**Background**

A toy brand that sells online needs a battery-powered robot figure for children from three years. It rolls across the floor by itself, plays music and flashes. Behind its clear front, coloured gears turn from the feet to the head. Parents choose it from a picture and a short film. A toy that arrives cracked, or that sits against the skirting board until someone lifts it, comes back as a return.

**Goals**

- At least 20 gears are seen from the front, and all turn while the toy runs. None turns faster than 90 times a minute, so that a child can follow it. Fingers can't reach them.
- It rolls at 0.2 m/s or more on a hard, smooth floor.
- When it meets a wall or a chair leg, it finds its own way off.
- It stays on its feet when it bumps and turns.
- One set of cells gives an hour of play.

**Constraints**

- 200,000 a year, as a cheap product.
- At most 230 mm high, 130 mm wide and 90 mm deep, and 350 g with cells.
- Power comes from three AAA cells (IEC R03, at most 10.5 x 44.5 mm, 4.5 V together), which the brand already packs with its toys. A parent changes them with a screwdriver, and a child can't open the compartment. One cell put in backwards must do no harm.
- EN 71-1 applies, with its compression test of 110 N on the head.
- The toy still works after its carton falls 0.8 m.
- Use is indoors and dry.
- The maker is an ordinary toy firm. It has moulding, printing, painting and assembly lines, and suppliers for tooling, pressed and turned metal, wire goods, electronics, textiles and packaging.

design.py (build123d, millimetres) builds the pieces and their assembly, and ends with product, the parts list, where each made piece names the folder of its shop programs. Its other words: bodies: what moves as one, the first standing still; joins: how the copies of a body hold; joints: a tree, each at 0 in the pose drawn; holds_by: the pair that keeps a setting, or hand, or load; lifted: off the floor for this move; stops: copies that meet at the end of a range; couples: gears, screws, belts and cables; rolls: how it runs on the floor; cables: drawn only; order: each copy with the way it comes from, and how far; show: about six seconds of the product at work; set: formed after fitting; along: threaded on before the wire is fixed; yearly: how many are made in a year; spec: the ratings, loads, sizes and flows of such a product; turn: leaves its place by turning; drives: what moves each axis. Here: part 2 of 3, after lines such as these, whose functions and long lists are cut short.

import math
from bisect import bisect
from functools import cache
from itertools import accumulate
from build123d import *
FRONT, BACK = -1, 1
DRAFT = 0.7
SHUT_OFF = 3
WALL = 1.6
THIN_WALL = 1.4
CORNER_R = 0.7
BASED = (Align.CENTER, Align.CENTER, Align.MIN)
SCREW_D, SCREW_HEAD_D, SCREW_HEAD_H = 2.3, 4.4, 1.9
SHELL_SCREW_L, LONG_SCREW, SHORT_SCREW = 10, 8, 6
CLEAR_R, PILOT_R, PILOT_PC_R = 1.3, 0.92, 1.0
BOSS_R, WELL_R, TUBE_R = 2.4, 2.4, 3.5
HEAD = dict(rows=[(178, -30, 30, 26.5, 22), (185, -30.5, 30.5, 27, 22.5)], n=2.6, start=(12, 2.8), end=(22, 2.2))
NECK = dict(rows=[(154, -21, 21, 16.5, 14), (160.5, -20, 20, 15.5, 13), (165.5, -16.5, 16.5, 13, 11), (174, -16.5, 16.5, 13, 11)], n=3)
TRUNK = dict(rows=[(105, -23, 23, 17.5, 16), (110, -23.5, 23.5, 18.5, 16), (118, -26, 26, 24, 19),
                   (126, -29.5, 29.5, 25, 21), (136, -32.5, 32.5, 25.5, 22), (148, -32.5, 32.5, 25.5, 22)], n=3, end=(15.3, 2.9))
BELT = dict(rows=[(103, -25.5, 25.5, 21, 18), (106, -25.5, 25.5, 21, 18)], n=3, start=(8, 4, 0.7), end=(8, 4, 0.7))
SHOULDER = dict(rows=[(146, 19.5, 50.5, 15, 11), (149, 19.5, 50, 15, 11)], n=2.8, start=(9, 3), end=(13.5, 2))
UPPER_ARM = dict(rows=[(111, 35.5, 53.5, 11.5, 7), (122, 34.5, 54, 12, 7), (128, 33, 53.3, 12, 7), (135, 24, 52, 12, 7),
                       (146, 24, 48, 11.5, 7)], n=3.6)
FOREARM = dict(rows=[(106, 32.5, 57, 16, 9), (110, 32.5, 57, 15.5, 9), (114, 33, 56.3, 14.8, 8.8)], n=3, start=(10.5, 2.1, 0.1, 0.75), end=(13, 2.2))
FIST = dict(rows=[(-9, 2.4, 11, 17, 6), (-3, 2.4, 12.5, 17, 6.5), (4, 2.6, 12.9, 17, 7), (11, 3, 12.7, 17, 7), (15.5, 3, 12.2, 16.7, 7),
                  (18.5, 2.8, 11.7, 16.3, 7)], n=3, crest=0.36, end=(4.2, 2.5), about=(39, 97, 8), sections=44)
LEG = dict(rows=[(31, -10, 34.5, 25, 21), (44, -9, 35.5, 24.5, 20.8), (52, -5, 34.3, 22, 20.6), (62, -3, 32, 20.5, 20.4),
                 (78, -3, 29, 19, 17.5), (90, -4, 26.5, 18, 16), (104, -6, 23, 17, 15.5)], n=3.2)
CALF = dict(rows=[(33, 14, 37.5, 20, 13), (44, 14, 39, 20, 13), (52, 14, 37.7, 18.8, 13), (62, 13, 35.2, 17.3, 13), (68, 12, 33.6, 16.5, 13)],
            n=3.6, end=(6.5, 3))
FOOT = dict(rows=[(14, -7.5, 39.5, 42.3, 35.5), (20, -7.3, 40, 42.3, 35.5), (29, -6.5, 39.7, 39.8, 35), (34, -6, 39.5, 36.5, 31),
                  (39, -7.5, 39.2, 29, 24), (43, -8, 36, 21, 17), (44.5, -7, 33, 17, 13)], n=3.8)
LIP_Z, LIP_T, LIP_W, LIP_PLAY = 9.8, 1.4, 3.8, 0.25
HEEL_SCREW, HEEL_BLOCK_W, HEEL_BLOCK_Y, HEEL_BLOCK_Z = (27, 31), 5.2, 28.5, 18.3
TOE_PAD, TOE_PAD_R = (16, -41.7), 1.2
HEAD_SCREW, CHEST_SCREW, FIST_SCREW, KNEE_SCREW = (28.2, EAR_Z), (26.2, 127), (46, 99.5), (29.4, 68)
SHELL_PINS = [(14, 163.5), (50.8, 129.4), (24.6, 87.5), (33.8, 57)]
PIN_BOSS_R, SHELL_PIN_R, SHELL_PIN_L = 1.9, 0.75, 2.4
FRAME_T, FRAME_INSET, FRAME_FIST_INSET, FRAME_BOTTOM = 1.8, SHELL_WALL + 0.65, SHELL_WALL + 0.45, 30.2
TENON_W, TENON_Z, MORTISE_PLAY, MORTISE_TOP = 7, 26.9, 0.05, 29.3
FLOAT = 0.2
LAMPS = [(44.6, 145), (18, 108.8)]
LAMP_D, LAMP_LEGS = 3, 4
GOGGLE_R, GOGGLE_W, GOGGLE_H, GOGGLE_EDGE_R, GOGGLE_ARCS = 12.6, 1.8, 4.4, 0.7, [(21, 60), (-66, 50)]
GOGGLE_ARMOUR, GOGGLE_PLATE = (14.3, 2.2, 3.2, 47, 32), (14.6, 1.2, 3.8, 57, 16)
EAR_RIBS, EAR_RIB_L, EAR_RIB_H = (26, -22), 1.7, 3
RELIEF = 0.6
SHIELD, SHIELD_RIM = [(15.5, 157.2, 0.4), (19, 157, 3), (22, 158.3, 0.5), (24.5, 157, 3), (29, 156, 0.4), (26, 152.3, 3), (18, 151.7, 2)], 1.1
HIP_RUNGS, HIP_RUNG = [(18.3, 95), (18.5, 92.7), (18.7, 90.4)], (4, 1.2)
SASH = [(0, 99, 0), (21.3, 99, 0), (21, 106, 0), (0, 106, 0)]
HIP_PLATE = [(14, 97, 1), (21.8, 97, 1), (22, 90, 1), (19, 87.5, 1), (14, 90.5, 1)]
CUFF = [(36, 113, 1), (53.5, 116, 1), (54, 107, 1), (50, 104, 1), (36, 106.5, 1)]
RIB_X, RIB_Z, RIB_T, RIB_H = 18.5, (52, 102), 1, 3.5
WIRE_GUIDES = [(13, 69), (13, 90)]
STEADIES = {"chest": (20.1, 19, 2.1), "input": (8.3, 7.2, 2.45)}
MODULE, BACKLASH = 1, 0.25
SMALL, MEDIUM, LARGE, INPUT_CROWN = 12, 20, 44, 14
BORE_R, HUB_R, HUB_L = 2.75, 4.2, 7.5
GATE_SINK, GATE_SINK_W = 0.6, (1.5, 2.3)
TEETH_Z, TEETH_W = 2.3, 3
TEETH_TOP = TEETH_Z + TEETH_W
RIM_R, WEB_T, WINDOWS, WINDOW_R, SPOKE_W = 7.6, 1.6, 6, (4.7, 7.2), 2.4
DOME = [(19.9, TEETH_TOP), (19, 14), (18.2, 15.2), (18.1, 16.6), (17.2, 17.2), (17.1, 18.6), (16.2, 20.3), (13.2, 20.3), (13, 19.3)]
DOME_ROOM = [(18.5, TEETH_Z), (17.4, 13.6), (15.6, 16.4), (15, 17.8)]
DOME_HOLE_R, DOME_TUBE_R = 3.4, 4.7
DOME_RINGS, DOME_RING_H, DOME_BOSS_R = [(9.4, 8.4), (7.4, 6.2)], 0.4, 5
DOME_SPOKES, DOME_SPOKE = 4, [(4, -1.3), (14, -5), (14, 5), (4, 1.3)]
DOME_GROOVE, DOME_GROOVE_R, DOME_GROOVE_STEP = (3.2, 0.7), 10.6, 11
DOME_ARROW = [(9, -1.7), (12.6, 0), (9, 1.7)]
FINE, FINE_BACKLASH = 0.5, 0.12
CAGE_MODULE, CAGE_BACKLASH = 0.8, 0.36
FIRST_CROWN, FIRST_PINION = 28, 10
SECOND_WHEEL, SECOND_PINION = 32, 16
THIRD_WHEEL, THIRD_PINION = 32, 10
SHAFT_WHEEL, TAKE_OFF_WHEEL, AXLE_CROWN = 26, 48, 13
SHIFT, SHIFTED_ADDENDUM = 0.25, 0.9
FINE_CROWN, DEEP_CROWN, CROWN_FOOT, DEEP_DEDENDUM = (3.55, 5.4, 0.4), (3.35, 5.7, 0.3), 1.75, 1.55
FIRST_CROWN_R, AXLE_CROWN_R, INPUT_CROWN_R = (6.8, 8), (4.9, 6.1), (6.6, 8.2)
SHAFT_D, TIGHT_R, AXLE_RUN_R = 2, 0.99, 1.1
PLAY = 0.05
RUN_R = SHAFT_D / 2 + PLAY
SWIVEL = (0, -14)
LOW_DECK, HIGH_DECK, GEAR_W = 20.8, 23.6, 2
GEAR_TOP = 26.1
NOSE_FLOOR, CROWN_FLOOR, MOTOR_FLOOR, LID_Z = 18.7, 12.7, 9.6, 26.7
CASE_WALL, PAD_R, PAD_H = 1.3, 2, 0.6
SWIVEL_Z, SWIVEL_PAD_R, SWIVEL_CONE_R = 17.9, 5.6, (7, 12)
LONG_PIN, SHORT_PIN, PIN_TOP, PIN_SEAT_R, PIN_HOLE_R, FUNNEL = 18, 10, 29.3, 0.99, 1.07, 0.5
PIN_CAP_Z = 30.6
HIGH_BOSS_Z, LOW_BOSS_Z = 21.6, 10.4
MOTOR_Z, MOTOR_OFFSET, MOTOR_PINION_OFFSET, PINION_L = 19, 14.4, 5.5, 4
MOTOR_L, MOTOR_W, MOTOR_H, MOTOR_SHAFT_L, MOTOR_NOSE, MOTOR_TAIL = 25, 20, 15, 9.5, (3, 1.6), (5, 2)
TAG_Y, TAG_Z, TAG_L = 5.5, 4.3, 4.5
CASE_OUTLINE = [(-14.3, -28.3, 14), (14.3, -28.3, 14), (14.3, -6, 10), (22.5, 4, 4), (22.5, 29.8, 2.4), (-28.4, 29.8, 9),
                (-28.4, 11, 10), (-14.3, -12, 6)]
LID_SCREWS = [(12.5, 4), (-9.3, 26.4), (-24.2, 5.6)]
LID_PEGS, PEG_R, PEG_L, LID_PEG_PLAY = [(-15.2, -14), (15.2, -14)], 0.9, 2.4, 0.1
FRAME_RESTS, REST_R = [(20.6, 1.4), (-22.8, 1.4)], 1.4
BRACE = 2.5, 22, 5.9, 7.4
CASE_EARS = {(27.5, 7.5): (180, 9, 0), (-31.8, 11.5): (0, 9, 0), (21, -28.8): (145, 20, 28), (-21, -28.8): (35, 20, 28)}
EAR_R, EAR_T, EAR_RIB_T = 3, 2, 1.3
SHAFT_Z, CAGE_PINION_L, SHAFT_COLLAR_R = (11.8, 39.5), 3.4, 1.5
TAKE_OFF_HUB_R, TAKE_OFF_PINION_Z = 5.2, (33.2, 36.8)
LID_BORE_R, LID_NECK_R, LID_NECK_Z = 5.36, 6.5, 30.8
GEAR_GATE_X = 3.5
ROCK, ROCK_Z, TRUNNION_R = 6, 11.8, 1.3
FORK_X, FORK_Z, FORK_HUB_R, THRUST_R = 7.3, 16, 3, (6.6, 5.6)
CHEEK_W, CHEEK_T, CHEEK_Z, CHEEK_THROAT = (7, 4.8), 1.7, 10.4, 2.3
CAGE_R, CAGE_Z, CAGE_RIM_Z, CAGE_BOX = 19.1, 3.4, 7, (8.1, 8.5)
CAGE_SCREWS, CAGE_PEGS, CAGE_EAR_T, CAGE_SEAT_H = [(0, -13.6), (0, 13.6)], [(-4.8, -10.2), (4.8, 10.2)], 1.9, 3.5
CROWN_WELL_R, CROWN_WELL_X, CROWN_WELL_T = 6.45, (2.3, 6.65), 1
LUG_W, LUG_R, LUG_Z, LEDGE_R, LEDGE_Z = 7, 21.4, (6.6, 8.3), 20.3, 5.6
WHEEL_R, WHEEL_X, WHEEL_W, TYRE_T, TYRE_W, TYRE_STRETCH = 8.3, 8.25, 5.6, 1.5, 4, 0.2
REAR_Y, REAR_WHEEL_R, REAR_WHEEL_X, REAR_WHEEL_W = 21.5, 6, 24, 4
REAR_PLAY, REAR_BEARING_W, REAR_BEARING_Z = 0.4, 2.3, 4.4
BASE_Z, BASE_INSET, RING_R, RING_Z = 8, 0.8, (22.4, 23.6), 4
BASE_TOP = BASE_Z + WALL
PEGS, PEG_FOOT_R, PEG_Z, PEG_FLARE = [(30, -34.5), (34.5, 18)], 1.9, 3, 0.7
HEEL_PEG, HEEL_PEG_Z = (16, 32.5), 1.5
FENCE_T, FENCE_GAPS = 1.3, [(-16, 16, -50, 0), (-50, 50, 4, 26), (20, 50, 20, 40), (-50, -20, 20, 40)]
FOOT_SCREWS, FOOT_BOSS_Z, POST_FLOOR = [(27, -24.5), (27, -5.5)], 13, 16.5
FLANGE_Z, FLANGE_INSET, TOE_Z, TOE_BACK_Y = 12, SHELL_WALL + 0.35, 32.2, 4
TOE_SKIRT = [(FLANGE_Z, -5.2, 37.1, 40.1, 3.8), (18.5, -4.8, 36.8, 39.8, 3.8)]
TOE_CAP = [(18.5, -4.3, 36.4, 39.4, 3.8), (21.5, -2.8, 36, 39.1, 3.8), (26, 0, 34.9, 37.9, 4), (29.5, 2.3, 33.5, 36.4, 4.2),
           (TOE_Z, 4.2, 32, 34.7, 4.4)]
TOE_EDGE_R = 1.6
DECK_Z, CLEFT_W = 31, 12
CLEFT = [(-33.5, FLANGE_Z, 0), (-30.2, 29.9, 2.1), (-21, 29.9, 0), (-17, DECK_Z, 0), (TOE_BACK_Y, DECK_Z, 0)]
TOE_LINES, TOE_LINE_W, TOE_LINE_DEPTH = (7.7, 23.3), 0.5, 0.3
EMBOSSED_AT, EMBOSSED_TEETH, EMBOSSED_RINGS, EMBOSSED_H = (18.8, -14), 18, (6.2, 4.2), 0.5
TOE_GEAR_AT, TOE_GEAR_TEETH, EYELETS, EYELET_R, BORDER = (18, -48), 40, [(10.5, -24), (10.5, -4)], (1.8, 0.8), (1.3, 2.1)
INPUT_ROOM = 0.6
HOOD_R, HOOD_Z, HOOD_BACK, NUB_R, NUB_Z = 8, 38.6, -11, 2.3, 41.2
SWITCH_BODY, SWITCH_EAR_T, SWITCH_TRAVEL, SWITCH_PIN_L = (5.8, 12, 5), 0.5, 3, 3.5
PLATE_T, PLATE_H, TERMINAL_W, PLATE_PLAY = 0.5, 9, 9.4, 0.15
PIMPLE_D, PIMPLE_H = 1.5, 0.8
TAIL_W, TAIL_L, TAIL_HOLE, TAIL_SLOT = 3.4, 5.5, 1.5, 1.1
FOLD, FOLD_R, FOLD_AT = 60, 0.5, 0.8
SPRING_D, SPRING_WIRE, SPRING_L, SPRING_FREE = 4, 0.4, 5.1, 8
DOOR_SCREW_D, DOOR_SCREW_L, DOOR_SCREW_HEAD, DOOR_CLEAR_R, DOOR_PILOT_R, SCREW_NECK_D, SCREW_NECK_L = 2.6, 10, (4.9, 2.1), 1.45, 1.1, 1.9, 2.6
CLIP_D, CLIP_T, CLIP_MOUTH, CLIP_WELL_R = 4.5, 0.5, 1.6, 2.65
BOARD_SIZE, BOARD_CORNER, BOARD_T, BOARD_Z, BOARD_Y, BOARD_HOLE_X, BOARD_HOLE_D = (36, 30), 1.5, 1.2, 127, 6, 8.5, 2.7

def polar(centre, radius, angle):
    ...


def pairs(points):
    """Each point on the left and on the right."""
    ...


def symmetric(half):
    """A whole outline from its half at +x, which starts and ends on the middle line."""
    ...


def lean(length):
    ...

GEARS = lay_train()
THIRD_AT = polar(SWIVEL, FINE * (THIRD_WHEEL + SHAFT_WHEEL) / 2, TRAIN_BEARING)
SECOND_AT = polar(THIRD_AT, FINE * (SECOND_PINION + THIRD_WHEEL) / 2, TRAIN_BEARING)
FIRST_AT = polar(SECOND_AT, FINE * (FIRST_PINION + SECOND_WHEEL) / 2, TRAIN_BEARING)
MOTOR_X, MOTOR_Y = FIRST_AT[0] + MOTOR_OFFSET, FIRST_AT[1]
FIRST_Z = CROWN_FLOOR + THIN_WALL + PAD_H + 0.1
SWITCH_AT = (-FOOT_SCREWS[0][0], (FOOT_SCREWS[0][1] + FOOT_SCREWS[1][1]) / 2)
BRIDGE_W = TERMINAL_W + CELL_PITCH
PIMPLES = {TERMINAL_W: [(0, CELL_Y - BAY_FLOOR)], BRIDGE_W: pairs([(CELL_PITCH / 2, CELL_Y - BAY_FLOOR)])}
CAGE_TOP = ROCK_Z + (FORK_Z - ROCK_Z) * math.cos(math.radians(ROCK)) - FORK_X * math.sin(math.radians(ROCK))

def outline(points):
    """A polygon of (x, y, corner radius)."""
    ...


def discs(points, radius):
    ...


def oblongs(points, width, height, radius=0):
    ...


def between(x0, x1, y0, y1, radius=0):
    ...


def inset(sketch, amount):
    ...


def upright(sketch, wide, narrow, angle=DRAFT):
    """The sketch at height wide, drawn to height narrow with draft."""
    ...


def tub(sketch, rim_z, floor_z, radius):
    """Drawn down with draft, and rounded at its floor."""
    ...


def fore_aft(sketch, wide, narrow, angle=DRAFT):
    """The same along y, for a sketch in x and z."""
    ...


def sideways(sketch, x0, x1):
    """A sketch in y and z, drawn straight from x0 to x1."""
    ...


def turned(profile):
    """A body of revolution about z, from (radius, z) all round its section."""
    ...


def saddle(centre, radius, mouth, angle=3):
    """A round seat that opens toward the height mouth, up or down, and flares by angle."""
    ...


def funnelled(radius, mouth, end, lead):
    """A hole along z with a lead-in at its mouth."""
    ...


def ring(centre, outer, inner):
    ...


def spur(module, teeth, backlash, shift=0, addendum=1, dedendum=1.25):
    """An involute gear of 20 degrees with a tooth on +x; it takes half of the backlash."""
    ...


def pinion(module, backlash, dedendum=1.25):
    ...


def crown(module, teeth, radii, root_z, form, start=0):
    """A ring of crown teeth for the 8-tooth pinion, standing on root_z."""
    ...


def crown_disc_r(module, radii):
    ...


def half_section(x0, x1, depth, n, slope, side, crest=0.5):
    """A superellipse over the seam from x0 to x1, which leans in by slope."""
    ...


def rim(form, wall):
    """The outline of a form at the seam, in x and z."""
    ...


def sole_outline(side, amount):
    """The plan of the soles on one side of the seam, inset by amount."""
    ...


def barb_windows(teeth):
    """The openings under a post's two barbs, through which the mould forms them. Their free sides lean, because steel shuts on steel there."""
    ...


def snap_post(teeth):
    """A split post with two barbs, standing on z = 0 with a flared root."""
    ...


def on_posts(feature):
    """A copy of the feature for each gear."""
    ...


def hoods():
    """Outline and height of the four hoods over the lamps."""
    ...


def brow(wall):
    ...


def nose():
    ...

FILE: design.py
@cache
def hood_pockets():
    """The hoods and the brow are cored from behind."""
    with BuildPart() as room:
        add(brow(THIN_WALL))
        extrude(room.faces().sort_by(Axis.Y)[-1], FRAME_T, dir=(0, 1, 0))
    return [room.part, *(fore_aft(inset(sketch, 1.1), FRAME_T, THIN_WALL - height) for sketch, height in hoods())]


def frame_outline():
    with BuildSketch() as sketch:
        for form in (SHOULDER, UPPER_ARM, FOREARM, LEG, CALF, FOOT):
            add(rim(form, FRAME_INSET))
        add(rim(FIST, FRAME_FIST_INSET))
        mirror(about=Plane.YZ)
        for form in (HEAD, NECK, TRUNK, BELT):
            add(rim(form, FRAME_INSET))
        add(between(-60, 60, 0, FRAME_BOTTOM), mode=Mode.SUBTRACT)
        add(outline(symmetric([(0, TENON_Z, 0), (TENON_W / 2 - 0.6, TENON_Z, 0), (TENON_W / 2, TENON_Z + 0.6, 0), (TENON_W / 2, FRAME_BOTTOM, 0),
                               (0, FRAME_BOTTOM, 0)])))
        add(discs(pairs(SHELL_PINS), PIN_BOSS_R + 0.2), mode=Mode.SUBTRACT)
        add(discs(pairs([FIST_SCREW]), CLEAR_R), mode=Mode.SUBTRACT)
        notches = pairs([(x + 1.5, z) for x, z in (HEAD_SCREW, CHEST_SCREW, KNEE_SCREW)])
        add(oblongs(notches, 3 + 2 * CLEAR_R, 2 * CLEAR_R, CLEAR_R - 0.05), mode=Mode.SUBTRACT)
    return sketch.sketch


def board_pilots():
    return fore_aft(discs(pairs([(BOARD_HOLE_X, BOARD_Z)]), PILOT_R + 0.03), BOARD_Y, BOARD_Y + BOARD_T - SHORT_SCREW - 0.5)


def round_eyes(radius, width, arcs):
    """Curved bars about both eyes, each given by its start and sweep."""
    with BuildSketch() as bars:
        for start, sweep in arcs:
            SlotArc(Edge.make_three_point_arc(*(polar(GEARS["left eye"]["at"], radius, start + sweep * k / 2) for k in range(3))), width)
        mirror(about=Plane.YZ)
    return bars.sketch


def make_frame():
    shield = outline(SHIELD)
    with BuildSketch() as relief:
        add([outline(HIP_PLATE), outline(CUFF), shield])
        add([inset(shield, SHIELD_RIM), oblongs(HIP_RUNGS, *HIP_RUNG)], mode=Mode.SUBTRACT)
        mirror(about=Plane.YZ)
        add(outline(symmetric(SASH)))
        add(discs([gear["at"] for gear in GEARS.values()], HUB_R + 0.5), mode=Mode.SUBTRACT)
    with BuildSketch() as ear_ribs:
        for angle in EAR_RIBS:
            with Locations(polar(GEARS["left eye"]["at"], GOGGLE_R + EAR_RIB_L / 2, angle)):
                Rectangle(EAR_RIB_L, RIB_T + 0.1, rotation=angle)
        mirror(about=Plane.YZ)
    with BuildSketch() as ribs:
        add(oblongs(pairs([(RIB_X, sum(RIB_Z) / 2)]), RIB_T + 0.1, RIB_Z[1] - RIB_Z[0]))
        add(oblongs(pairs(WIRE_GUIDES), RIB_T + 0.1, 4))
    with BuildPart() as goggles:
        add(fore_aft(round_eyes(GOGGLE_R, GOGGLE_W, GOGGLE_ARCS), 0, -GOGGLE_H))
        fillet(goggles.edges().group_by(Axis.Y)[0], GOGGLE_EDGE_R)
    with BuildPart() as frame:
        add(fore_aft(frame_outline(), 0, FRAME_T, 0))
        add([fore_aft(relief.sketch, 0, -RELIEF, 0),
             *[fore_aft(ring(GEARS[name]["at"], outer, inner), 0, -height, 0) for name, (outer, inner, height) in STEADIES.items()],
             goggles.part,
             *[fore_aft(round_eyes(radius, width, [arc]), 0, -height) for radius, width, height, *arc in (GOGGLE_ARMOUR, GOGGLE_PLATE)],
             fore_aft(ear_ribs.sketch, 0, -EAR_RIB_H),
             brow(0), nose(),
             *[fore_aft(sketch, 0, -height) for sketch, height in hoods()],
             fore_aft(ribs.sketch, FRAME_T, FRAME_T + RIB_H),
             fore_aft(discs(pairs([(BOARD_HOLE_X, BOARD_Z)]), BOSS_R), FRAME_T, BOARD_Y),
             *on_posts(snap_post)])
        add([*hood_pockets(), *on_posts(barb_windows), board_pilots(),
             fore_aft(discs(pairs(LAMPS), LAMP_D / 2 + 0.04), -1, FRAME_T, 0)], mode=Mode.SUBTRACT)
    return frame.part


# Display gears: z = 0 is the back of the hub, +z faces the viewer

def hub(length):
    """Widest at the teeth, where the mould parts."""
    front = [(HUB_R - lean(length - TEETH_TOP), length - 0.3), (HUB_R - 0.4, length)] if length > TEETH_TOP else []
    return turned([(0, 0), (HUB_R - lean(TEETH_Z), 0), (HUB_R, TEETH_Z), (HUB_R, TEETH_TOP), *front, (0, length)])


def bore(length, draft=True):
    """With the notch across the hub's back in which the gate lies."""
    floor, mouth = (width / 2 for width in GATE_SINK_W)
    notch = outline([(-mouth, 0, 0), (mouth, 0, 0), (floor, GATE_SINK, 0), (-floor, GATE_SINK, 0)])
    with BuildPart() as room:
        add(turned([(0, 0), (BORE_R + 0.4, 0), (BORE_R, GATE_SINK), (BORE_R + draft * lean(length), length), (0, length)]))
        add(sideways(notch, 0, HUB_R + 0.3))
    return room.part


def toothed_disc(teeth, angle=0):
    return upright(spur(MODULE, teeth, BACKLASH), TEETH_Z, TEETH_TOP, angle)


def make_small_gear():
    with BuildPart() as gear:
        add([toothed_disc(SMALL), hub(TEETH_TOP)])
        add(bore(TEETH_TOP, draft=False), mode=Mode.SUBTRACT)
    return gear.part


def make_medium_gear():
    web_z = TEETH_Z + (TEETH_W - WEB_T) / 2
    with BuildSketch() as windows:
        Circle(WINDOW_R[1])
        Circle(WINDOW_R[0], mode=Mode.SUBTRACT)
        with PolarLocations(RIM_R / 2, WINDOWS, 180 / WINDOWS):
            Rectangle(RIM_R, SPOKE_W, mode=Mode.SUBTRACT)
        fillet(windows.vertices(), 0.5)
    with BuildPart() as gear:
        add(toothed_disc(MEDIUM))
        add(turned([(RIM_R, TEETH_TOP), (RIM_R + 1, TEETH_TOP), (RIM_R + 0.8, TEETH_TOP + 0.4), (RIM_R + 0.1, TEETH_TOP + 0.4)]))
        add(upright(discs([(0, 0)], RIM_R), TEETH_Z, TEETH_TOP, 0), mode=Mode.SUBTRACT)
        add([upright(discs([(0, 0)], RIM_R), web_z, web_z + WEB_T, 0), hub(HUB_L)])
        add(upright(windows.sketch, TEETH_Z, TEETH_TOP, 0), mode=Mode.SUBTRACT)
        add(bore(HUB_L), mode=Mode.SUBTRACT)
    return gear.part


def make_input_gear():
    root_z = -(SWIVEL[1] + DEEP_CROWN[1] * MODULE) - FLOAT
    outer, inner = crown_disc_r(MODULE, INPUT_CROWN_R), INPUT_CROWN_R[0] - 0.1
    with BuildPart() as gear:
        add(toothed_disc(MEDIUM, DRAFT))
        add(turned([(0, TEETH_TOP), (outer + 0.1, TEETH_TOP), (outer, root_z), (0, root_z)]))
        add(upright(discs([(0, 0)], inner), root_z, TEETH_Z + 2), mode=Mode.SUBTRACT)
        add(hub(HUB_L))
        add(crown(MODULE, INPUT_CROWN, INPUT_CROWN_R, root_z, DEEP_CROWN, start=-90))
        add(bore(HUB_L), mode=Mode.SUBTRACT)
    return gear.part


def make_chest_gear():
    face_z, top_z, recess_r = DOME[-1][1], DOME[-2][1], DOME[-1][0]
    with BuildSketch() as rings:
        for outer, inner in DOME_RINGS:
            Circle(outer)
            Circle(inner, mode=Mode.SUBTRACT)
        with PolarLocations(0, DOME_SPOKES, 180 / DOME_SPOKES):
            Polygon(*DOME_ARROW, align=None)
    with BuildSketch() as spokes:
        with PolarLocations(0, DOME_SPOKES):
            Polygon(*DOME_SPOKE, align=None)
        Circle(recess_r + 0.6, mode=Mode.INTERSECT)
        Circle(DOME_BOSS_R)
    with BuildSketch() as grooves:
        for k in (-1, 0, 1):
            with PolarLocations(DOME_GROOVE_R, DOME_SPOKES, k * DOME_GROOVE_STEP):
                Rectangle(*DOME_GROOVE)
    with BuildPart() as gear:
        add(toothed_disc(LARGE))
        add(turned([(0, TEETH_TOP), *DOME, (0, face_z)]))
        add(turned([(0, TEETH_Z), *DOME_ROOM, (0, DOME_ROOM[-1][1])]), mode=Mode.SUBTRACT)
        add(turned([(0, 0), (HUB_R, 0), (DOME_TUBE_R - 0.1, HUB_L - 1.5), (DOME_TUBE_R + 0.3, face_z), (0, face_z)]))
        roof_z = DOME_ROOM[-1][1]
        fillet(gear.edges().filter_by_position(Axis.Z, roof_z - 0.01, roof_z + 0.01), CORNER_R)
        add(upright(rings.sketch, face_z, face_z + DOME_RING_H, 0))
        add(upright(spokes.sketch, face_z, top_z - 0.3, 0))
        add(upright(grooves.sketch, face_z + 0.3, top_z, 0), mode=Mode.SUBTRACT)
        add([bore(HUB_L), upright(discs([(0, 0)], DOME_HOLE_R + lean(top_z - HUB_L)), top_z, HUB_L)], mode=Mode.SUBTRACT)
    return gear.part


# Gearbox gears: z = 0 is one end face of each

def hole(radius, length, lead=0.2):
    """A bore for a 2 mm shaft, with a lead-in at both ends."""
    return turned([(0, 0), (radius + lead, 0), (radius, lead), (radius, length - lead), (radius + lead, length), (0, length)])


def gate_dimple(depth=GATE_SINK):
    floor, mouth = (width / 2 for width in GATE_SINK_W)
    return Pos(X=GEAR_GATE_X) * turned([(0, 0), (mouth, 0), (floor, depth), (0, depth)])


def pin_bore(length):
    """The bore of a gear on a short pin, with the recess whose roof runs on the pin's boss."""
    roof = HIGH_BOSS_Z + 0.1 - LOW_DECK
    return [upright(discs([(0, 0)], PAD_R + 0.2), 0, roof, 0), Pos(Z=roof) * hole(RUN_R, length - roof)]


def pressed_pinion(teeth, length):
    with BuildPart() as gear:
        extrude(teeth, length)
        add(hole(TIGHT_R, length, 0.1), mode=Mode.SUBTRACT)
    return gear.part


def make_pinion():
    return pressed_pinion(pinion(FINE, FINE_BACKLASH), PINION_L)


def make_cage_pinion():
    return pressed_pinion(pinion(CAGE_MODULE, CAGE_BACKLASH, DEEP_DEDENDUM), CAGE_PINION_L)


def make_first_gear():
    root_z, teeth_z, top = MOTOR_Z - FINE_CROWN[1] * FINE - FIRST_Z, HIGH_DECK - 1 - FIRST_Z, GEAR_TOP - FIRST_Z
    disc_r = crown_disc_r(FINE, FIRST_CROWN_R)
    with BuildPart() as gear:
        add(turned([(0, 0), (PAD_R, 0), (PAD_R + 0.2, 0.2), (disc_r, 0.2), (disc_r, root_z), (3.3, root_z), (3.15, teeth_z), (0, teeth_z)]))
        add(crown(FINE, FIRST_CROWN, FIRST_CROWN_R, root_z, FINE_CROWN))
        add(upright(spur(FINE, FIRST_PINION, FINE_BACKLASH, SHIFT, SHIFTED_ADDENDUM), teeth_z, top, 0))
        add([hole(RUN_R, top), gate_dimple()], mode=Mode.SUBTRACT)
    return gear.part


def make_second_gear():
    wheel_z, top = HIGH_DECK - LOW_DECK, GEAR_TOP - LOW_DECK
    with BuildPart() as gear:
        extrude(spur(FINE, SECOND_PINION, FINE_BACKLASH), wheel_z)
        add(upright(spur(FINE, SECOND_WHEEL, FINE_BACKLASH, -SHIFT), wheel_z, top - 0.2, 0))
        add(upright(discs([(0, 0)], 2.4), top - 0.2, top, 0))
        add(pin_bore(top), mode=Mode.SUBTRACT)
    return gear.part


def make_third_gear():
    top = GEAR_TOP - LOW_DECK
    with BuildPart() as gear:
        extrude(spur(FINE, THIRD_WHEEL, FINE_BACKLASH), GEAR_W)
        add(upright(spur(FINE, THIRD_PINION, FINE_BACKLASH, SHIFT, SHIFTED_ADDENDUM), GEAR_W, top, 0))
        add(pin_bore(top), mode=Mode.SUBTRACT)
    return gear.part


def make_shaft_wheel():
    top = HIGH_DECK - LOW_DECK - 0.1
    with BuildPart() as gear:
        extrude(spur(FINE, SHAFT_WHEEL, FINE_BACKLASH), GEAR_W)
        add(upright(discs([(0, 0)], 2.4), GEAR_W, top, 0))
        add([hole(TIGHT_R, top, 0.1), gate_dimple()], mode=Mode.SUBTRACT)
    return gear.part


def make_take_off_gear():
    """Runs in the lid's neck, and free on the cage shaft; its coarse pinion drives the input gear's crown."""
    teeth_z, top = (z - HIGH_DECK for z in TAKE_OFF_PINION_Z)
    with BuildPart() as gear:
        extrude(spur(FINE, TAKE_OFF_WHEEL, FINE_BACKLASH, -SHIFT), GEAR_W)
        add(upright(discs([(0, 0)], TAKE_OFF_HUB_R + lean(teeth_z - GEAR_W)), GEAR_W, teeth_z))
        add(upright(pinion(MODULE, BACKLASH, DEEP_DEDENDUM), teeth_z, top, 0))
        add(turned([(2.2, 0), (4, 0), (3.85, teeth_z - WALL), (2.35, teeth_z - WALL)]), mode=Mode.SUBTRACT)
        add(hole(RUN_R, top), mode=Mode.SUBTRACT)
    return gear.part


AXLE_CROWN_BACK = CAGE_BOX[0] - THIN_WALL - 0.1
AXLE_CROWN_ROOT = AXLE_CROWN_BACK - DEEP_CROWN[1] * CAGE_MODULE


def make_axle_crown():
    """Its hub reaches from the cage's wall to the middle of the axle."""
    root_z, disc_r = AXLE_CROWN_ROOT, crown_disc_r(CAGE_MODULE, AXLE_CROWN_R)
    with BuildPart() as gear:
        add(turned([(0, 0), (2.3, 0), (2.4, root_z - THIN_WALL), (disc_r, root_z - THIN_WALL), (disc_r, root_z), (2.25, root_z),
                    (2.15, AXLE_CROWN_BACK), (0, AXLE_CROWN_BACK)]))
        add(crown(CAGE_MODULE, AXLE_CROWN, AXLE_CROWN_R, root_z, DEEP_CROWN))
        add(hole(TIGHT_R, AXLE_CROWN_BACK, 0.1), mode=Mode.SUBTRACT)
    return gear.part


def shaft_profile(length, collar=()):
    """Chamfered at both ends; a collar is given by its two ends."""
    r = SHAFT_D / 2
    middle = [(r, collar[0]), (SHAFT_COLLAR_R, collar[0]), (SHAFT_COLLAR_R, collar[1]), (r, collar[1])] if collar else []
    return [(0, 0), (r - 0.2, 0), (r, 0.3), *middle, (r, length - 0.3), (r - 0.2, length), (0, length)]


CAGE_SHAFT_L, SHAFT_COLLAR = SHAFT_Z[1] - SHAFT_Z[0], (CAGE_PINION_L, LOW_DECK - SHAFT_Z[0])
DRIVE_AXLE_L = 2 * (WHEEL_X + WHEEL_W)
REAR_AXLE_L = 2 * (REAR_WHEEL_X + REAR_WHEEL_W + REAR_PLAY + REAR_BEARING_W)


def make_cage_shaft():
    return turned(shaft_profile(CAGE_SHAFT_L, SHAFT_COLLAR))


def make_drive_axle():
    return turned(shaft_profile(DRIVE_AXLE_L))


def make_rear_axle():
    return turned(shaft_profile(REAR_AXLE_L))


# Gearbox case and lid

def case_lugs():
    return discs(LID_PEGS, PEG_R + 1.2) + discs(LID_SCREWS[2:], BOSS_R)


def motor_tub(more):
    half = MOTOR_W / 2 + 0.3 + more
    return between(MOTOR_X - 0.2 - more, MOTOR_X + MOTOR_L + 0.15 + more, MOTOR_Y - half, MOTOR_Y + half, 1.2 * more)


def crown_tub(more):
    with BuildSketch() as sketch:
        add(discs([FIRST_AT], FIRST_CROWN_R[1] + 0.45 + more))
        add(between(FIRST_AT[0], MOTOR_X - 1.6 + 1.5 * more, MOTOR_Y - 4 - more, MOTOR_Y + 4 + more))
    return sketch.sketch


def motor_seats():
    """Saddles for the motor's two bosses, and the window for its tags."""
    tail_x = MOTOR_X + MOTOR_L
    return [sideways(saddle((MOTOR_Y, MOTOR_Z), MOTOR_NOSE[0] + 0.03, LID_Z), MOTOR_X - 2.5, MOTOR_X + 1),
            sideways(saddle((MOTOR_Y, MOTOR_Z), MOTOR_TAIL[0] + 0.03, LID_Z), tail_x - 1, tail_x + 4),
            upright(between(tail_x - 1, tail_x + 4, MOTOR_Y - TAG_Y - 1.7, MOTOR_Y + TAG_Y + 1.7), LID_Z, MOTOR_Z + 2.5, 3)]

def case_room():
    """The inside of the case, with its bearing pads, pin holes and screw bosses."""
    floor = NOSE_FLOOR + THIN_WALL
    with BuildPart() as room:
        add(tub(inset(outline(CASE_OUTLINE), CASE_WALL), LID_Z, floor, CORNER_R))
        add(tub(motor_tub(0), floor + 1, MOTOR_FLOOR + THIN_WALL, CORNER_R))
        add(tub(crown_tub(0), floor + 1, CROWN_FLOOR + THIN_WALL, CORNER_R))
        add(motor_seats())
        add([upright(discs(LID_SCREWS, BOSS_R - 0.1), floor - 0.1, LID_Z),
             upright(between(*BRACE), floor, LID_Z),
             upright(discs([THIRD_AT, SECOND_AT], PAD_R), floor, HIGH_BOSS_Z, 0),
             upright(discs([SWIVEL], SWIVEL_PAD_R), floor, floor + PAD_H, 0),
             upright(discs([FIRST_AT], PAD_R), CROWN_FLOOR + THIN_WALL, FIRST_Z - 0.1, 0)], mode=Mode.SUBTRACT)
        add([*[Pos(*at) * funnelled(PIN_SEAT_R, HIGH_BOSS_Z, PIN_TOP - SHORT_PIN, 0.15) for at in (SECOND_AT, THIRD_AT)],
             Pos(*FIRST_AT) * funnelled(PIN_SEAT_R, FIRST_Z - 0.1, PIN_TOP - LONG_PIN, 0.15),
             upright(discs([SWIVEL], FORK_HUB_R + PLAY), SWIVEL_Z, floor + PAD_H, 0),
             upright(discs(LID_SCREWS, PILOT_R + 0.03), LID_Z, LID_Z + THIN_WALL - LONG_SCREW - 0.6),
             upright(discs(LID_PEGS, PEG_R + LID_PEG_PLAY), LID_Z, LID_Z - PEG_L - 0.6, 0),
             upright(discs(CASE_EARS, CLEAR_R), LID_Z, LID_Z - EAR_T, 0)])
    return room.part


def case_ear(length, splay):
    """Splayed ribs run on into the round wall of the nose."""
    x, y = polar((0, 0), length, splay)
    half = max(EAR_R, y + 1)
    rib = upright(between(EAR_R - 0.1, length, -EAR_RIB_T / 2, EAR_RIB_T / 2), LID_Z - EAR_T, NOSE_FLOOR + 0.3)
    with BuildPart() as ear:
        with BuildSketch(Plane.XY.offset(LID_Z)):
            Circle(EAR_R)
            Polygon((0, -EAR_R), (x, -half), (x, half), (0, EAR_R), align=None)
        extrude(amount=-EAR_T)
        add([Rot(Z=angle) * rib for angle in sorted({-splay, splay})])
    return ear.part


def make_gearbox_case():
    rest = turned([(0, LID_Z), (REST_R, LID_Z), (REST_R - 0.05, FRAME_BOTTOM - 0.2), (REST_R - 0.25, FRAME_BOTTOM), (0, FRAME_BOTTOM)])
    with BuildPart() as case:
        add(tub(outline(CASE_OUTLINE), LID_Z, NOSE_FLOOR, CASE_WALL))
        add(Pos(*SWIVEL) * turned([(0, SWIVEL_Z), (SWIVEL_CONE_R[0], SWIVEL_Z), (SWIVEL_CONE_R[1], NOSE_FLOOR), (0, NOSE_FLOOR)]))
        add(tub(motor_tub(CASE_WALL), NOSE_FLOOR + THIN_WALL, MOTOR_FLOOR, CASE_WALL))
        add(tub(crown_tub(CASE_WALL), NOSE_FLOOR + THIN_WALL, CROWN_FLOOR, CASE_WALL))
        add([Pos(*at) * Rot(Z=bearing) * case_ear(length, splay) for at, (bearing, length, splay) in CASE_EARS.items()])
        add(upright(case_lugs() + discs(FRAME_RESTS, BOSS_R - 0.1), LID_Z, NOSE_FLOOR))
        add([Pos(*at) * rest for at in FRAME_RESTS])
        add(upright(discs([FIRST_AT], PAD_R + 0.2), CROWN_FLOOR, LOW_BOSS_Z))
        add(case_room(), mode=Mode.SUBTRACT)
    return case.part


def lid_pin_holes():
    return [Pos(*at) * funnelled(PIN_HOLE_R, GEAR_TOP + 0.2, PIN_TOP + 0.2, FUNNEL) for at in (FIRST_AT, SECOND_AT, THIRD_AT)]


def mortise(more):
    half = TENON_W / 2 + MORTISE_PLAY + more
    return between(-half, half, -MORTISE_PLAY - more, FRAME_T + MORTISE_PLAY + more)


def make_gearbox_lid():
    """Its pads limit the gears' end float, and hold the motor down at both ends."""
    top, pins, tail_x = LID_Z + THIN_WALL, [FIRST_AT, SECOND_AT, THIRD_AT], MOTOR_X + MOTOR_L
    neck_z = HIGH_DECK + GEAR_W + 0.2
    with BuildPart() as lid:
        add(upright(outline(CASE_OUTLINE) + case_lugs(), LID_Z, top, 0))
        add(upright(discs(pins, PAD_R + 0.2), GEAR_TOP + 0.2, PIN_TOP, 0))
        add(upright(discs(pins[:2], PAD_R + 0.2), PIN_TOP, PIN_CAP_Z))
        add(Pos(*SWIVEL) * turned([(0, neck_z), (LID_NECK_R + 0.3, neck_z), (LID_NECK_R + 0.3, top), (LID_NECK_R, top),
                                   (LID_NECK_R, LID_NECK_Z - 0.4), (LID_NECK_R - 0.4, LID_NECK_Z), (0, LID_NECK_Z)]))
        add(upright(mortise(1.8), top, MORTISE_TOP, 0))
        add(upright(discs(LID_PEGS, PEG_R), LID_Z, LID_Z - PEG_L, 3))
        add(upright(between(MOTOR_X + 1, MOTOR_X + 3, MOTOR_Y - 4, MOTOR_Y + 4), LID_Z, MOTOR_Z + MOTOR_H / 2, 0))
        add(upright(between(tail_x + 0.3, tail_x + 1.5, MOTOR_Y - 4, MOTOR_Y + 4), LID_Z, MOTOR_Z + MOTOR_TAIL[0], 0))
        add([*lid_pin_holes(), Pos(*SWIVEL) * funnelled(LID_BORE_R, neck_z, LID_NECK_Z, 0.3)], mode=Mode.SUBTRACT)
        add([upright(mortise(0), LID_Z, MORTISE_TOP, 0), upright(mortise(FUNNEL), MORTISE_TOP, MORTISE_TOP - FUNNEL, 45)], mode=Mode.SUBTRACT)
        add(upright(discs(LID_SCREWS, CLEAR_R) + discs(FRAME_RESTS, REST_R + 0.2), LID_Z, top, 0), mode=Mode.SUBTRACT)
    return lid.part


# Swivel fork and wheel cage, about the swivel axis with the floor at z = 0

CHEEK_Y = CAGE_BOX[1] + 0.05, CAGE_BOX[1] + 0.05 + CHEEK_T


def make_swivel_fork():
    """The gearbox stands on its greased thrust ring; its cheeks straddle the cage."""
    top, hub_top = FORK_Z + WALL, LOW_DECK - 0.25
    (root, tip), throat = (width / 2 for width in CHEEK_W), CHEEK_THROAT / 2
    cheek = [(0, FORK_Z, 0), (root, FORK_Z, 0), (tip + 0.05, ROCK_Z + 2, 0), (tip, CHEEK_Z, 0), (0, CHEEK_Z, 0)]
    mouth = [(0, ROCK_Z, 0), (throat, ROCK_Z, 0), (throat, CHEEK_Z + 0.6, 0), (throat + 0.35, CHEEK_Z, 0), (0, CHEEK_Z, 0)]
    with BuildPart() as fork:
        add(upright(oblongs([(0, 0)], 2 * FORK_X, 2 * CHEEK_Y[1], 2), FORK_Z, top, 0))
        add(upright(ring((0, 0), *THRUST_R), top, SWIVEL_Z - 0.05, 0))
        add(turned([(0, top), (FORK_HUB_R, top), (FORK_HUB_R, hub_top - 0.3), (FORK_HUB_R - 0.3, hub_top), (0, hub_top)]))
        for side in (FRONT, BACK):
            add(upright(between(-FORK_X, FORK_X, side * CHEEK_Y[0], side * CHEEK_Y[1]), FORK_Z, CHEEK_Z)
                & fore_aft(outline(symmetric(cheek)), 0, side * CAGE_R, 0))
        add(fore_aft(discs([(0, ROCK_Z)], TRUNNION_R + PLAY) + outline(symmetric(mouth)), -CAGE_R, CAGE_R, 0), mode=Mode.SUBTRACT)
        add(funnelled(SHAFT_COLLAR_R + PLAY, FORK_Z, hub_top, 0.3), mode=Mode.SUBTRACT)
    return fork.part


def cage_box(amount=0):
    return oblongs([(0, 0)], 2 * (CAGE_BOX[0] - amount), 2 * (CAGE_BOX[1] - amount), 2.4 - amount)


def axle_way():
    return sideways(discs([(0, WHEEL_R)], AXLE_RUN_R), -WHEEL_X, WHEEL_X)


def crown_well(more, top):
    """The trough in which the axle's crown dips under the disc."""
    with BuildSketch() as segment:
        add(discs([(0, WHEEL_R)], CROWN_WELL_R + more))
        add(between(-CAGE_R, CAGE_R, 0, top), mode=Mode.INTERSECT)
    return sideways(segment.sketch, CROWN_WELL_X[0] - more, CROWN_WELL_X[1] + more)


def make_cage_disc():
    top = CAGE_Z + THIN_WALL
    near, far = CAGE_BOX[0] + 0.03, WHEEL_X + WHEEL_W + 0.7
    slots = oblongs(pairs([((near + far) / 2, 0)]), far - near, 2 * WHEEL_R - 0.4, 0.8)
    lugs = ring((0, 0), LUG_R, CAGE_R - 1.2) & oblongs([(0, 0)], LUG_W, 3 * LUG_R)
    with BuildPart() as disc:
        add(turned([(0, CAGE_Z), (CAGE_R - 0.8, CAGE_Z), (CAGE_R, CAGE_Z + 0.8), (CAGE_R, CAGE_RIM_Z), (CAGE_R - 1.2, CAGE_RIM_Z),
                    (CAGE_R - 1.3, top), (0, top)]))
        add(upright(lugs, *LUG_Z, 0))
        add(upright(cage_box(), top, WHEEL_R))
        add(upright(cage_box(THIN_WALL), WHEEL_R, top), mode=Mode.SUBTRACT)
        fillet(disc.edges().filter_by_position(Axis.Z, top - 0.01, top + 0.01), CORNER_R)
        for side in (FRONT, BACK):
            add(upright(between(-1, 1, side * (CAGE_BOX[1] - 0.5), side * (CAGE_R - 0.5)), top, LUG_Z[1]))
        add(upright(discs(CAGE_SCREWS, BOSS_R + 0.2), top, WHEEL_R))
        add(upright(discs(CAGE_PEGS, 2.1), top, WHEEL_R))
        add(crown_well(CROWN_WELL_T, CAGE_Z))
        add(crown_well(0, top + CORNER_R), mode=Mode.SUBTRACT)
        add(upright(slots, CAGE_Z, top + CORNER_R, 0), mode=Mode.SUBTRACT)
        add(upright(discs(CAGE_SCREWS, PILOT_R + 0.03), WHEEL_R, CAGE_Z), mode=Mode.SUBTRACT)
        add(upright(discs(CAGE_PEGS, PEG_R + 0.05), WHEEL_R, WHEEL_R - PEG_L - 0.6, 0), mode=Mode.SUBTRACT)
        add(axle_way(), mode=Mode.SUBTRACT)
    return disc.part


def cage_room():
    return upright(cage_box(THIN_WALL), WHEEL_R, FORK_Z)


def trunnion_windows():
    """Room for the fork's cheeks, through which the mould forms the trunnions' undersides."""
    half = CHEEK_W[1] / 2 + 0.5
    return [upright(between(-half, half, side * (CAGE_BOX[1] - 0.15), side * (CHEEK_Y[1] + 0.25)), WHEEL_R, ROCK_Z) for side in (FRONT, BACK)]


def make_cage_cap():
    """An open frame on the axle. In a fall, the round crests over its trunnions meet the fork and spare them."""
    over_walls = between(-CAGE_R, CAGE_R, CAGE_TOP, FORK_Z) - discs([(0, ROCK_Z)], FORK_Z - ROCK_Z - 0.15)
    with BuildPart() as cap:
        add(upright(oblongs([(0, 0)], 13, 2 * (CAGE_SCREWS[1][1] + EAR_R), EAR_R), WHEEL_R, WHEEL_R + CAGE_EAR_T, 0))
        add(upright(discs(CAGE_SCREWS, EAR_R - 0.4), WHEEL_R, WHEEL_R + CAGE_SEAT_H))
        add(upright(cage_box(), WHEEL_R, FORK_Z))
        add([fore_aft(over_walls, -CAGE_R, CAGE_R, 0), *trunnion_windows()], mode=Mode.SUBTRACT)
        add(fore_aft(discs([(0, ROCK_Z)], TRUNNION_R), -CHEEK_Y[1], CHEEK_Y[1], 0))
        add(cage_room(), mode=Mode.SUBTRACT)
        add(upright(discs(CAGE_PEGS, PEG_R), WHEEL_R, WHEEL_R - PEG_L, 3))
        add(upright(discs(CAGE_SCREWS, CLEAR_R), WHEEL_R, CAGE_TOP, 0), mode=Mode.SUBTRACT)
        add(axle_way(), mode=Mode.SUBTRACT)
    return cap.part


TYRE_Z = WHEEL_W - TYRE_W - 0.2


def make_drive_wheel():
    """z = 0 is the face toward the cage; the flange stops the tyre."""
    rim_r = WHEEL_R - TYRE_T
    with BuildPart() as wheel:
        add(turned([(0, 0), (2.4, 0), (2.5, 0.5), (rim_r + 0.7, 0.5), (rim_r + 0.7, TYRE_Z), (rim_r + 0.03, TYRE_Z), (rim_r - 0.02, WHEEL_W - 0.2),
                    (rim_r - 0.2, WHEEL_W), (rim_r - 1.3, WHEEL_W), (rim_r - 1.4, 2), (2.5, 2), (2.4, WHEEL_W), (0, WHEEL_W)]))
        add(hole(TIGHT_R, WHEEL_W), mode=Mode.SUBTRACT)
    return wheel.part


def make_tyre():
    """Stretched over the wheel's rim."""
    inner = WHEEL_R - TYRE_T - TYRE_STRETCH
    with BuildPart() as tyre:
        Cylinder(WHEEL_R, TYRE_W, align=BASED)
        fillet(tyre.edges().filter_by(GeomType.CIRCLE), 0.6)
        Cylinder(inner, TYRE_W, align=BASED, mode=Mode.SUBTRACT)
    return tyre.part


def rear_wheel(bore_r):
    r, w = REAR_WHEEL_R, REAR_WHEEL_W
    with BuildPart() as wheel:
        add(turned([(0, 0), (r - 0.6, 0), (r, 0.6), (r, w - 0.6), (r - 0.6, w), (r - 1.5, w), (r - 1.6, 1.8), (2.5, 1.8), (2.4, w), (0, w)]))
        add([hole(bore_r, w), gate_dimple()], mode=Mode.SUBTRACT)
    return wheel.part


def make_rear_wheel():
    """Pressed on, it keeps the axle in the base."""
    return rear_wheel(TIGHT_R)


def make_free_wheel():
    """Loose on the axle, so that the rear wheels don't scrub in a turn."""
    return rear_wheel(AXLE_RUN_R + 0.02)


# Base and foot cover

def foot_seats():
    """Each screw of the foot cover with the height of its seat; the switch's ears lie on those of the right foot."""
    return [((x, y), FOOT_BOSS_Z - (SWITCH_EAR_T if x < 0 else 0)) for x, y in pairs(FOOT_SCREWS)]


TROUGH_X = REAR_WHEEL_X - REAR_PLAY - REAR_BEARING_W


def axle_trough():
    """Open upward, it keeps the axle from falling out."""
    return sideways(saddle((REAR_Y, REAR_WHEEL_R), AXLE_RUN_R, BASE_TOP), -TROUGH_X, TROUGH_X)


def wheel_slots():
    """Narrowest at the base's underside, where the mould parts."""
    slots = oblongs(pairs([(REAR_WHEEL_X + REAR_WHEEL_W / 2, REAR_Y)]), REAR_WHEEL_W + 2 * REAR_PLAY, 2 * REAR_WHEEL_R + 1, 0.8)
    return [upright(slots, BASE_Z, z, -DRAFT) for z in (PEG_Z, BASE_TOP)]


def cage_opening():
    return Pos(*SWIVEL) * turned([(0, RING_Z), (LEDGE_R, RING_Z), (LEDGE_R, LEDGE_Z), (RING_R[0], LEDGE_Z),
                                  (RING_R[0] + lean(BASE_TOP - LEDGE_Z), BASE_TOP), (0, BASE_TOP)])


def peg(tip):
    return turned([(0, tip), (PEG_FOOT_R - 0.8, tip), (PEG_FOOT_R - 0.3, tip + 0.3), (PEG_FOOT_R - 0.1, tip + 0.9),
                   (PEG_FOOT_R, BASE_Z - 2), (PEG_FOOT_R + PEG_FLARE, BASE_Z), (0, BASE_Z)])


def screw_wells():
    """The wells of the foot screws, and the hollows under the gearbox's posts."""
    return [*(upright(discs([at], WELL_R), BASE_Z, z - WALL) for at, z in foot_seats()), upright(discs(CASE_EARS, BOSS_R - 0.9), BASE_Z, POST_FLOOR)]


def make_base():
    with BuildSketch() as fence:
        add([sole_outline(side, LIP_W + LIP_PLAY) for side in (FRONT, BACK)])
        for side in (FRONT, BACK):
            add(sole_outline(side, LIP_W + LIP_PLAY + FENCE_T), mode=Mode.SUBTRACT)
        for gap in FENCE_GAPS:
            add(between(*gap), mode=Mode.SUBTRACT)
    with BuildPart() as base:
        for side in (FRONT, BACK):
            add(upright(sole_outline(side, BASE_INSET), BASE_Z, BASE_TOP, 0))
        add(upright(fence.sketch, BASE_TOP, FLANGE_Z, 0))
        add(upright(discs([SWIVEL], RING_R[1]), BASE_Z, RING_Z))
        add(cage_opening(), mode=Mode.SUBTRACT)
        add([Pos(*at) * peg(tip) for places, tip in ((PEGS, PEG_Z), ([HEEL_PEG], HEEL_PEG_Z)) for at in pairs(places)])
        add(sideways(saddle((REAR_Y, REAR_WHEEL_R), AXLE_RUN_R + 1.3, BASE_Z), -TROUGH_X - 0.5, TROUGH_X + 0.5))
        # The bearings are open downward, and take the floor's push; each wheel's slot parts its block in two.
        for hand in (-1, 1):
            add(upright(between(hand * TROUGH_X, hand * REAR_AXLE_L / 2, REAR_Y - 2.5, REAR_Y + 2.5), BASE_Z, REAR_BEARING_Z))
            add(sideways(saddle((REAR_Y, REAR_WHEEL_R), AXLE_RUN_R, 0), hand * TROUGH_X, hand * REAR_AXLE_L / 2), mode=Mode.SUBTRACT)
        add(axle_trough(), mode=Mode.SUBTRACT)
        add(wheel_slots(), mode=Mode.SUBTRACT)
        add([upright(discs([at], TUBE_R), BASE_TOP, z) for at, z in foot_seats()])
        add(upright(discs(CASE_EARS, BOSS_R + 0.2), BASE_TOP, LID_Z - EAR_T))
        add(upright(discs(pairs([HEEL_SCREW]), BOSS_R), BASE_TOP, LIP_Z + lean(HEEL_BLOCK_Y), 0))
        add(upright(discs(pairs([TOE_PAD]), TOE_PAD_R), BASE_TOP, LIP_Z + lean(-TOE_PAD[1] - 2 * TOE_PAD_R), 0))
        add(screw_wells(), mode=Mode.SUBTRACT)
        add(upright(discs(pairs([*FOOT_SCREWS, HEEL_SCREW]), CLEAR_R), BASE_Z, FOOT_BOSS_Z, 0), mode=Mode.SUBTRACT)
        add(upright(discs(CASE_EARS, PILOT_R + 0.05), LID_Z - EAR_T, POST_FLOOR), mode=Mode.SUBTRACT)
        add(upright(oblongs([SWITCH_AT], 3.6, SWITCH_TRAVEL + 3.8, 0.5), BASE_Z, BASE_TOP, 0), mode=Mode.SUBTRACT)
    return base.part


def toe_section(level, wall=0):
    """The plan of the left toe at a level, a wall inside its skin."""
    _, x0, x1, depth, n = level
    return Pos(Y=TOE_BACK_Y) * half_section(x0 + wall, x1 - wall, depth + TOE_BACK_Y - wall, n, 0, FRONT)


def toe(levels, wall=0):
    with BuildPart() as body:
        loft([Pos(Z=level[0]) * toe_section(level, wall) for level in levels])
    return body.part


def toe_cap(wall):
    """It swells forward and to both sides, and is rounded under its deck. The room runs on down through the skirt."""
    levels = [TOE_SKIRT[0], *TOE_CAP] if wall else TOE_CAP
    with BuildPart() as cap:
        add(toe(levels, wall))
        if wall:
            split(bisect_by=Plane.XY.offset(TOE_Z - wall), keep=Keep.BOTTOM)
        fillet(cap.faces().sort_by(Axis.Z)[-1].edges().sort_by(SortBy.LENGTH)[-1], TOE_EDGE_R - wall / 2)
    return cap.part


def toe_lines():
    """Each line across is a notch with a level floor, so that it draws."""
    (foot_z, *_), rise = TOE_CAP[0], 3
    half, flare = TOE_LINE_W / 2, TOE_LINE_W / 2 + lean(TOE_Z - foot_z)
    with BuildPart() as lines:
        for x in TOE_LINES:
            strip = outline([(x - half, foot_z + 0.5, 0), (x + half, foot_z + 0.5, 0), (x + flare, TOE_Z, 0), (x - flare, TOE_Z, 0)])
            add(fore_aft(strip, SWIVEL[1], -50, 0))
        add(Pos(Y=TOE_LINE_DEPTH) * toe(TOE_CAP), mode=Mode.SUBTRACT)
    notches = [upright(between(*TOE_LINES, -50, SWIVEL[1]) - toe_section(level, TOE_LINE_DEPTH),
                       level[0], level[0] + rise, 0) for level in TOE_CAP[1:3]]
    return [lines.part, *notches]


def cleft(wall):
    side = outline([(y, z - wall * (z == FLANGE_Z), r) for y, z, r in CLEFT] + [(TOE_BACK_Y, FLANGE_Z - wall, 0)])
    return sideways(inset(side, wall) if wall else side, -CLEFT_W, CLEFT_W)


def toes(wall):
    """The body of the foot cover, a wall inside its skin."""
    with BuildPart() as body:
        add(toe_cap(wall))
        if not wall:
            add(toe_lines(), mode=Mode.SUBTRACT)
            add(toe(TOE_SKIRT))
        split(bisect_by=Plane.YZ)
        mirror(about=Plane.YZ)
        add(cleft(wall))
    return body.part


def behind(y, z, slope):
    """All that lies behind a plane through y and z which leans forward by slope degrees."""
    run = math.tan(math.radians(slope))
    return sideways(outline([(y + 30 * run, z - 30, 0), (30, z - 30, 0), (30, z + 30, 0), (y - 30 * run, z + 30, 0)]), -50, 50)


def hood():
    """Covers the take-off pinion, and is open toward the input gear."""
    with BuildPart() as body:
        add(Pos(*SWIVEL) * turned([(0, DECK_Z - 2), (HOOD_R, DECK_Z - 2), (HOOD_R - 0.2, HOOD_Z - 0.5), (HOOD_R - 0.7, HOOD_Z), (0, HOOD_Z)]))
        add(behind(HOOD_BACK, DECK_Z, SHUT_OFF), mode=Mode.SUBTRACT)
    return body.part


@cache
def foot_room():
    """The inside of the foot cover, with its screw bosses, the pad over the third gear's pin and the top bearing of the cage shaft."""
    with BuildPart() as room:
        add(toes(THIN_WALL))
        add([upright(discs(pairs(FOOT_SCREWS), BOSS_R + 0.1 + lean(TOE_Z - FOOT_BOSS_Z)), TOE_Z, FOOT_BOSS_Z),
             upright(discs([THIRD_AT], PAD_R), TOE_Z, PIN_TOP + 0.4)], mode=Mode.SUBTRACT)
        add(upright(discs(pairs(FOOT_SCREWS), PILOT_R + 0.05), FOOT_BOSS_Z, TOE_Z - 2))
        add(upright(discs([SWIVEL], LID_NECK_R + PLAY + lean(3)), DECK_Z - 3, HOOD_Z - 1.3))
        add(Pos(*SWIVEL) * funnelled(AXLE_RUN_R, HOOD_Z - 1.3, SHAFT_Z[1] + 0.4, FUNNEL))
    return room.part


def foot_relief():
    deck, field = (toe_section(TOE_CAP[-1], amount) for amount in BORDER)
    with BuildSketch() as embossed:
        with Locations(TOE_GEAR_AT):
            add(Rot(Z=90) * spur(MODULE, TOE_GEAR_TEETH, 0))
        add(deck - field)
        add(deck, mode=Mode.INTERSECT)
        with Locations(EMBOSSED_AT):
            add(spur(MODULE, EMBOSSED_TEETH, 0))
            Circle(EMBOSSED_RINGS[0], mode=Mode.SUBTRACT)
            Circle(EMBOSSED_RINGS[1])
        add([ring(at, *EYELET_R) for at in EYELETS])
        mirror(about=Plane.YZ)
    return embossed.sketch


def make_foot_cover():
    with BuildPart() as cover:
        add(upright(sole_outline(FRONT, FLANGE_INSET), FLANGE_Z, FLANGE_Z + THIN_WALL, 0))
        add([toes(0), hood()])
        add(upright(foot_relief(), TOE_Z - EMBOSSED_H, TOE_Z + EMBOSSED_H, 0))
        add(Pos(*SWIVEL) * turned([(0, HOOD_Z), (NUB_R, HOOD_Z), (NUB_R - 0.1, NUB_Z - 0.6), (NUB_R - 0.7, NUB_Z), (0, NUB_Z)]))
        add(foot_room(), mode=Mode.SUBTRACT)
        teeth_room = discs([GEARS["input"]["at"]], MODULE * (MEDIUM / 2 + 1) + INPUT_ROOM)
        add(fore_aft(teeth_room, TOE_BACK_Y, -TEETH_TOP - 2 * FLOAT - INPUT_ROOM, 0), mode=Mode.SUBTRACT)
        add(behind(-0.3, DECK_Z, DRAFT), mode=Mode.SUBTRACT)
    return cover.part


# Contacts: the edge that stands on the bay's floor is at y = 0, and +z faces the cells

TAIL_HOLE_AT = (0, TAIL_W / 2 - TAIL_L)
FOLD_AXIS = Axis((0, -FOLD_AT, PLATE_T + FOLD_R), (-1, 0, 0))
FOLD_L = math.radians(FOLD) * (FOLD_R + PLATE_T / 2)


def contact_points(width):
    half = [(TAIL_W / 2, -TAIL_L, 1), (TAIL_W / 2, 0, 0.25), (width / 2, 0, 0.3), (width / 2, PLATE_H, 1)]
    return half + [(-x, y, r) for x, y, r in half[::-1]]


def pimple(z):
    r = PIMPLE_D / 2
    return turned([(0, z), (r + PIMPLE_H, z), (r, z + PIMPLE_H), (0, z + PIMPLE_H)])


def contact_blank(width):
    with BuildPart() as blank:
        with BuildSketch():
            add(outline(contact_points(width)))
            with Locations(TAIL_HOLE_AT):
                Circle(TAIL_HOLE / 2, mode=Mode.SUBTRACT)
        extrude(amount=PLATE_T)
        add([Pos(*at) * pimple(PLATE_T) for at in PIMPLES[width]])
        add([Pos(*at) * pimple(0) for at in PIMPLES[width]], mode=Mode.SUBTRACT)
    return blank.part


def folded_contact(width):
    blank = contact_blank(width)
    tip = Pos(Y=FOLD_L) * blank.split(Plane.XZ.offset(FOLD_AT + FOLD_L), Keep.TOP)
    with BuildPart() as contact:
        add(blank)
        split(bisect_by=Plane.XZ.offset(FOLD_AT), keep=Keep.BOTTOM)
        revolve(contact.faces().sort_by(Axis.Y)[0], FOLD_AXIS, FOLD)
        add(tip.rotate(FOLD_AXIS, FOLD))
    return contact.part


def make_terminal():
    return folded_contact(TERMINAL_W)


def make_bridge_contact():
    return folded_contact(BRIDGE_W)


def make_contact_spring():
    with BuildPart() as spring:
        Cylinder(SPRING_D / 2, SPRING_L, align=BASED)
        Cylinder(SPRING_D / 2 - SPRING_WIRE, SPRING_L, align=BASED, mode=Mode.SUBTRACT)
    return spring.part


def make_board():
    """Parts face the back; the board's y points down."""
    with BuildPart() as board:
        with BuildSketch():
            RectangleRounded(*BOARD_SIZE, BOARD_CORNER)
            with Locations(*pairs([(BOARD_HOLE_X, 0)])):
                Circle(BOARD_HOLE_D / 2, mode=Mode.SUBTRACT)
        extrude(amount=BOARD_T)
    return board.part


# Bought parts

def screw(length, d=SCREW_D, head=(SCREW_HEAD_D, SCREW_HEAD_H)):
    r, head_r, head_h = d / 2, head[0] / 2, head[1]
    with BuildPart() as part:
        add(turned([(0, -length), (0.25, -length), (r, 0.8 * d - length), (r, 0), (head_r, 0), (head_r, 0.58 * head_h),
                    (0.66 * head_r, head_h), (0, head_h)]))
        with Locations((0, 0, head_h - 1)):
            Box(2.2, 0.5, 2, align=BASED, mode=Mode.SUBTRACT)
            Box(0.5, 2.2, 2, align=BASED, mode=Mode.SUBTRACT)
    return part.part


def make_shell_screw():
    return screw(SHELL_SCREW_L)


def make_long_screw():
    return screw(LONG_SCREW)


def make_short_screw():
    return screw(SHORT_SCREW)


def make_door_screw():
    with BuildPart() as part:
        add(screw(DOOR_SCREW_L, DOOR_SCREW_D, DOOR_SCREW_HEAD))
        add(upright(ring((0, 0), DOOR_SCREW_D, SCREW_NECK_D / 2), 0, -SCREW_NECK_L, 0), mode=Mode.SUBTRACT)
    return part.part


def make_washer():
    """The clip is open toward +x."""
    with BuildPart() as washer:
        with BuildSketch():
            add(ring((0, 0), CLIP_D / 2, SCREW_NECK_D / 2))
            add(between(0, CLIP_D, -CLIP_MOUTH / 2, CLIP_MOUTH / 2), mode=Mode.SUBTRACT)
        extrude(amount=CLIP_T)
    return washer.part


def dowel(length):
    return turned([(0, 0), (0.8, 0), (1, 0.2), (1, length - 0.2), (0.8, length), (0, length)])


def make_long_pin():
    return dowel(LONG_PIN)


def make_short_pin():
    return dowel(SHORT_PIN)


def make_motor():
    """The shaft points along +z from the front face; x is up as fitted."""
    with BuildPart() as motor:
        with BuildSketch():
            Circle(MOTOR_W / 2)
            Rectangle(MOTOR_H, MOTOR_W, mode=Mode.INTERSECT)
        extrude(amount=-MOTOR_L)
        Cylinder(*MOTOR_NOSE, align=BASED)
        with Locations((0, 0, -MOTOR_L - MOTOR_TAIL[1])):
            Cylinder(*MOTOR_TAIL, align=BASED)
        with Locations(*[(TAG_Z, hand * TAG_Y, -MOTOR_L - TAG_L) for hand in (-1, 1)]):
            Box(0.4, 1.8, TAG_L, align=BASED)
        with Locations((0, 0, -MOTOR_L)):
            Cylinder(SHAFT_D / 2 + 0.03, MOTOR_L + MOTOR_NOSE[1], align=BASED, mode=Mode.SUBTRACT)
    return motor.part


def make_motor_shaft():
    return turned([(0, 0.1 - MOTOR_L), (SHAFT_D / 2, 0.1 - MOTOR_L), (SHAFT_D / 2, MOTOR_SHAFT_L), (0, MOTOR_SHAFT_L)])
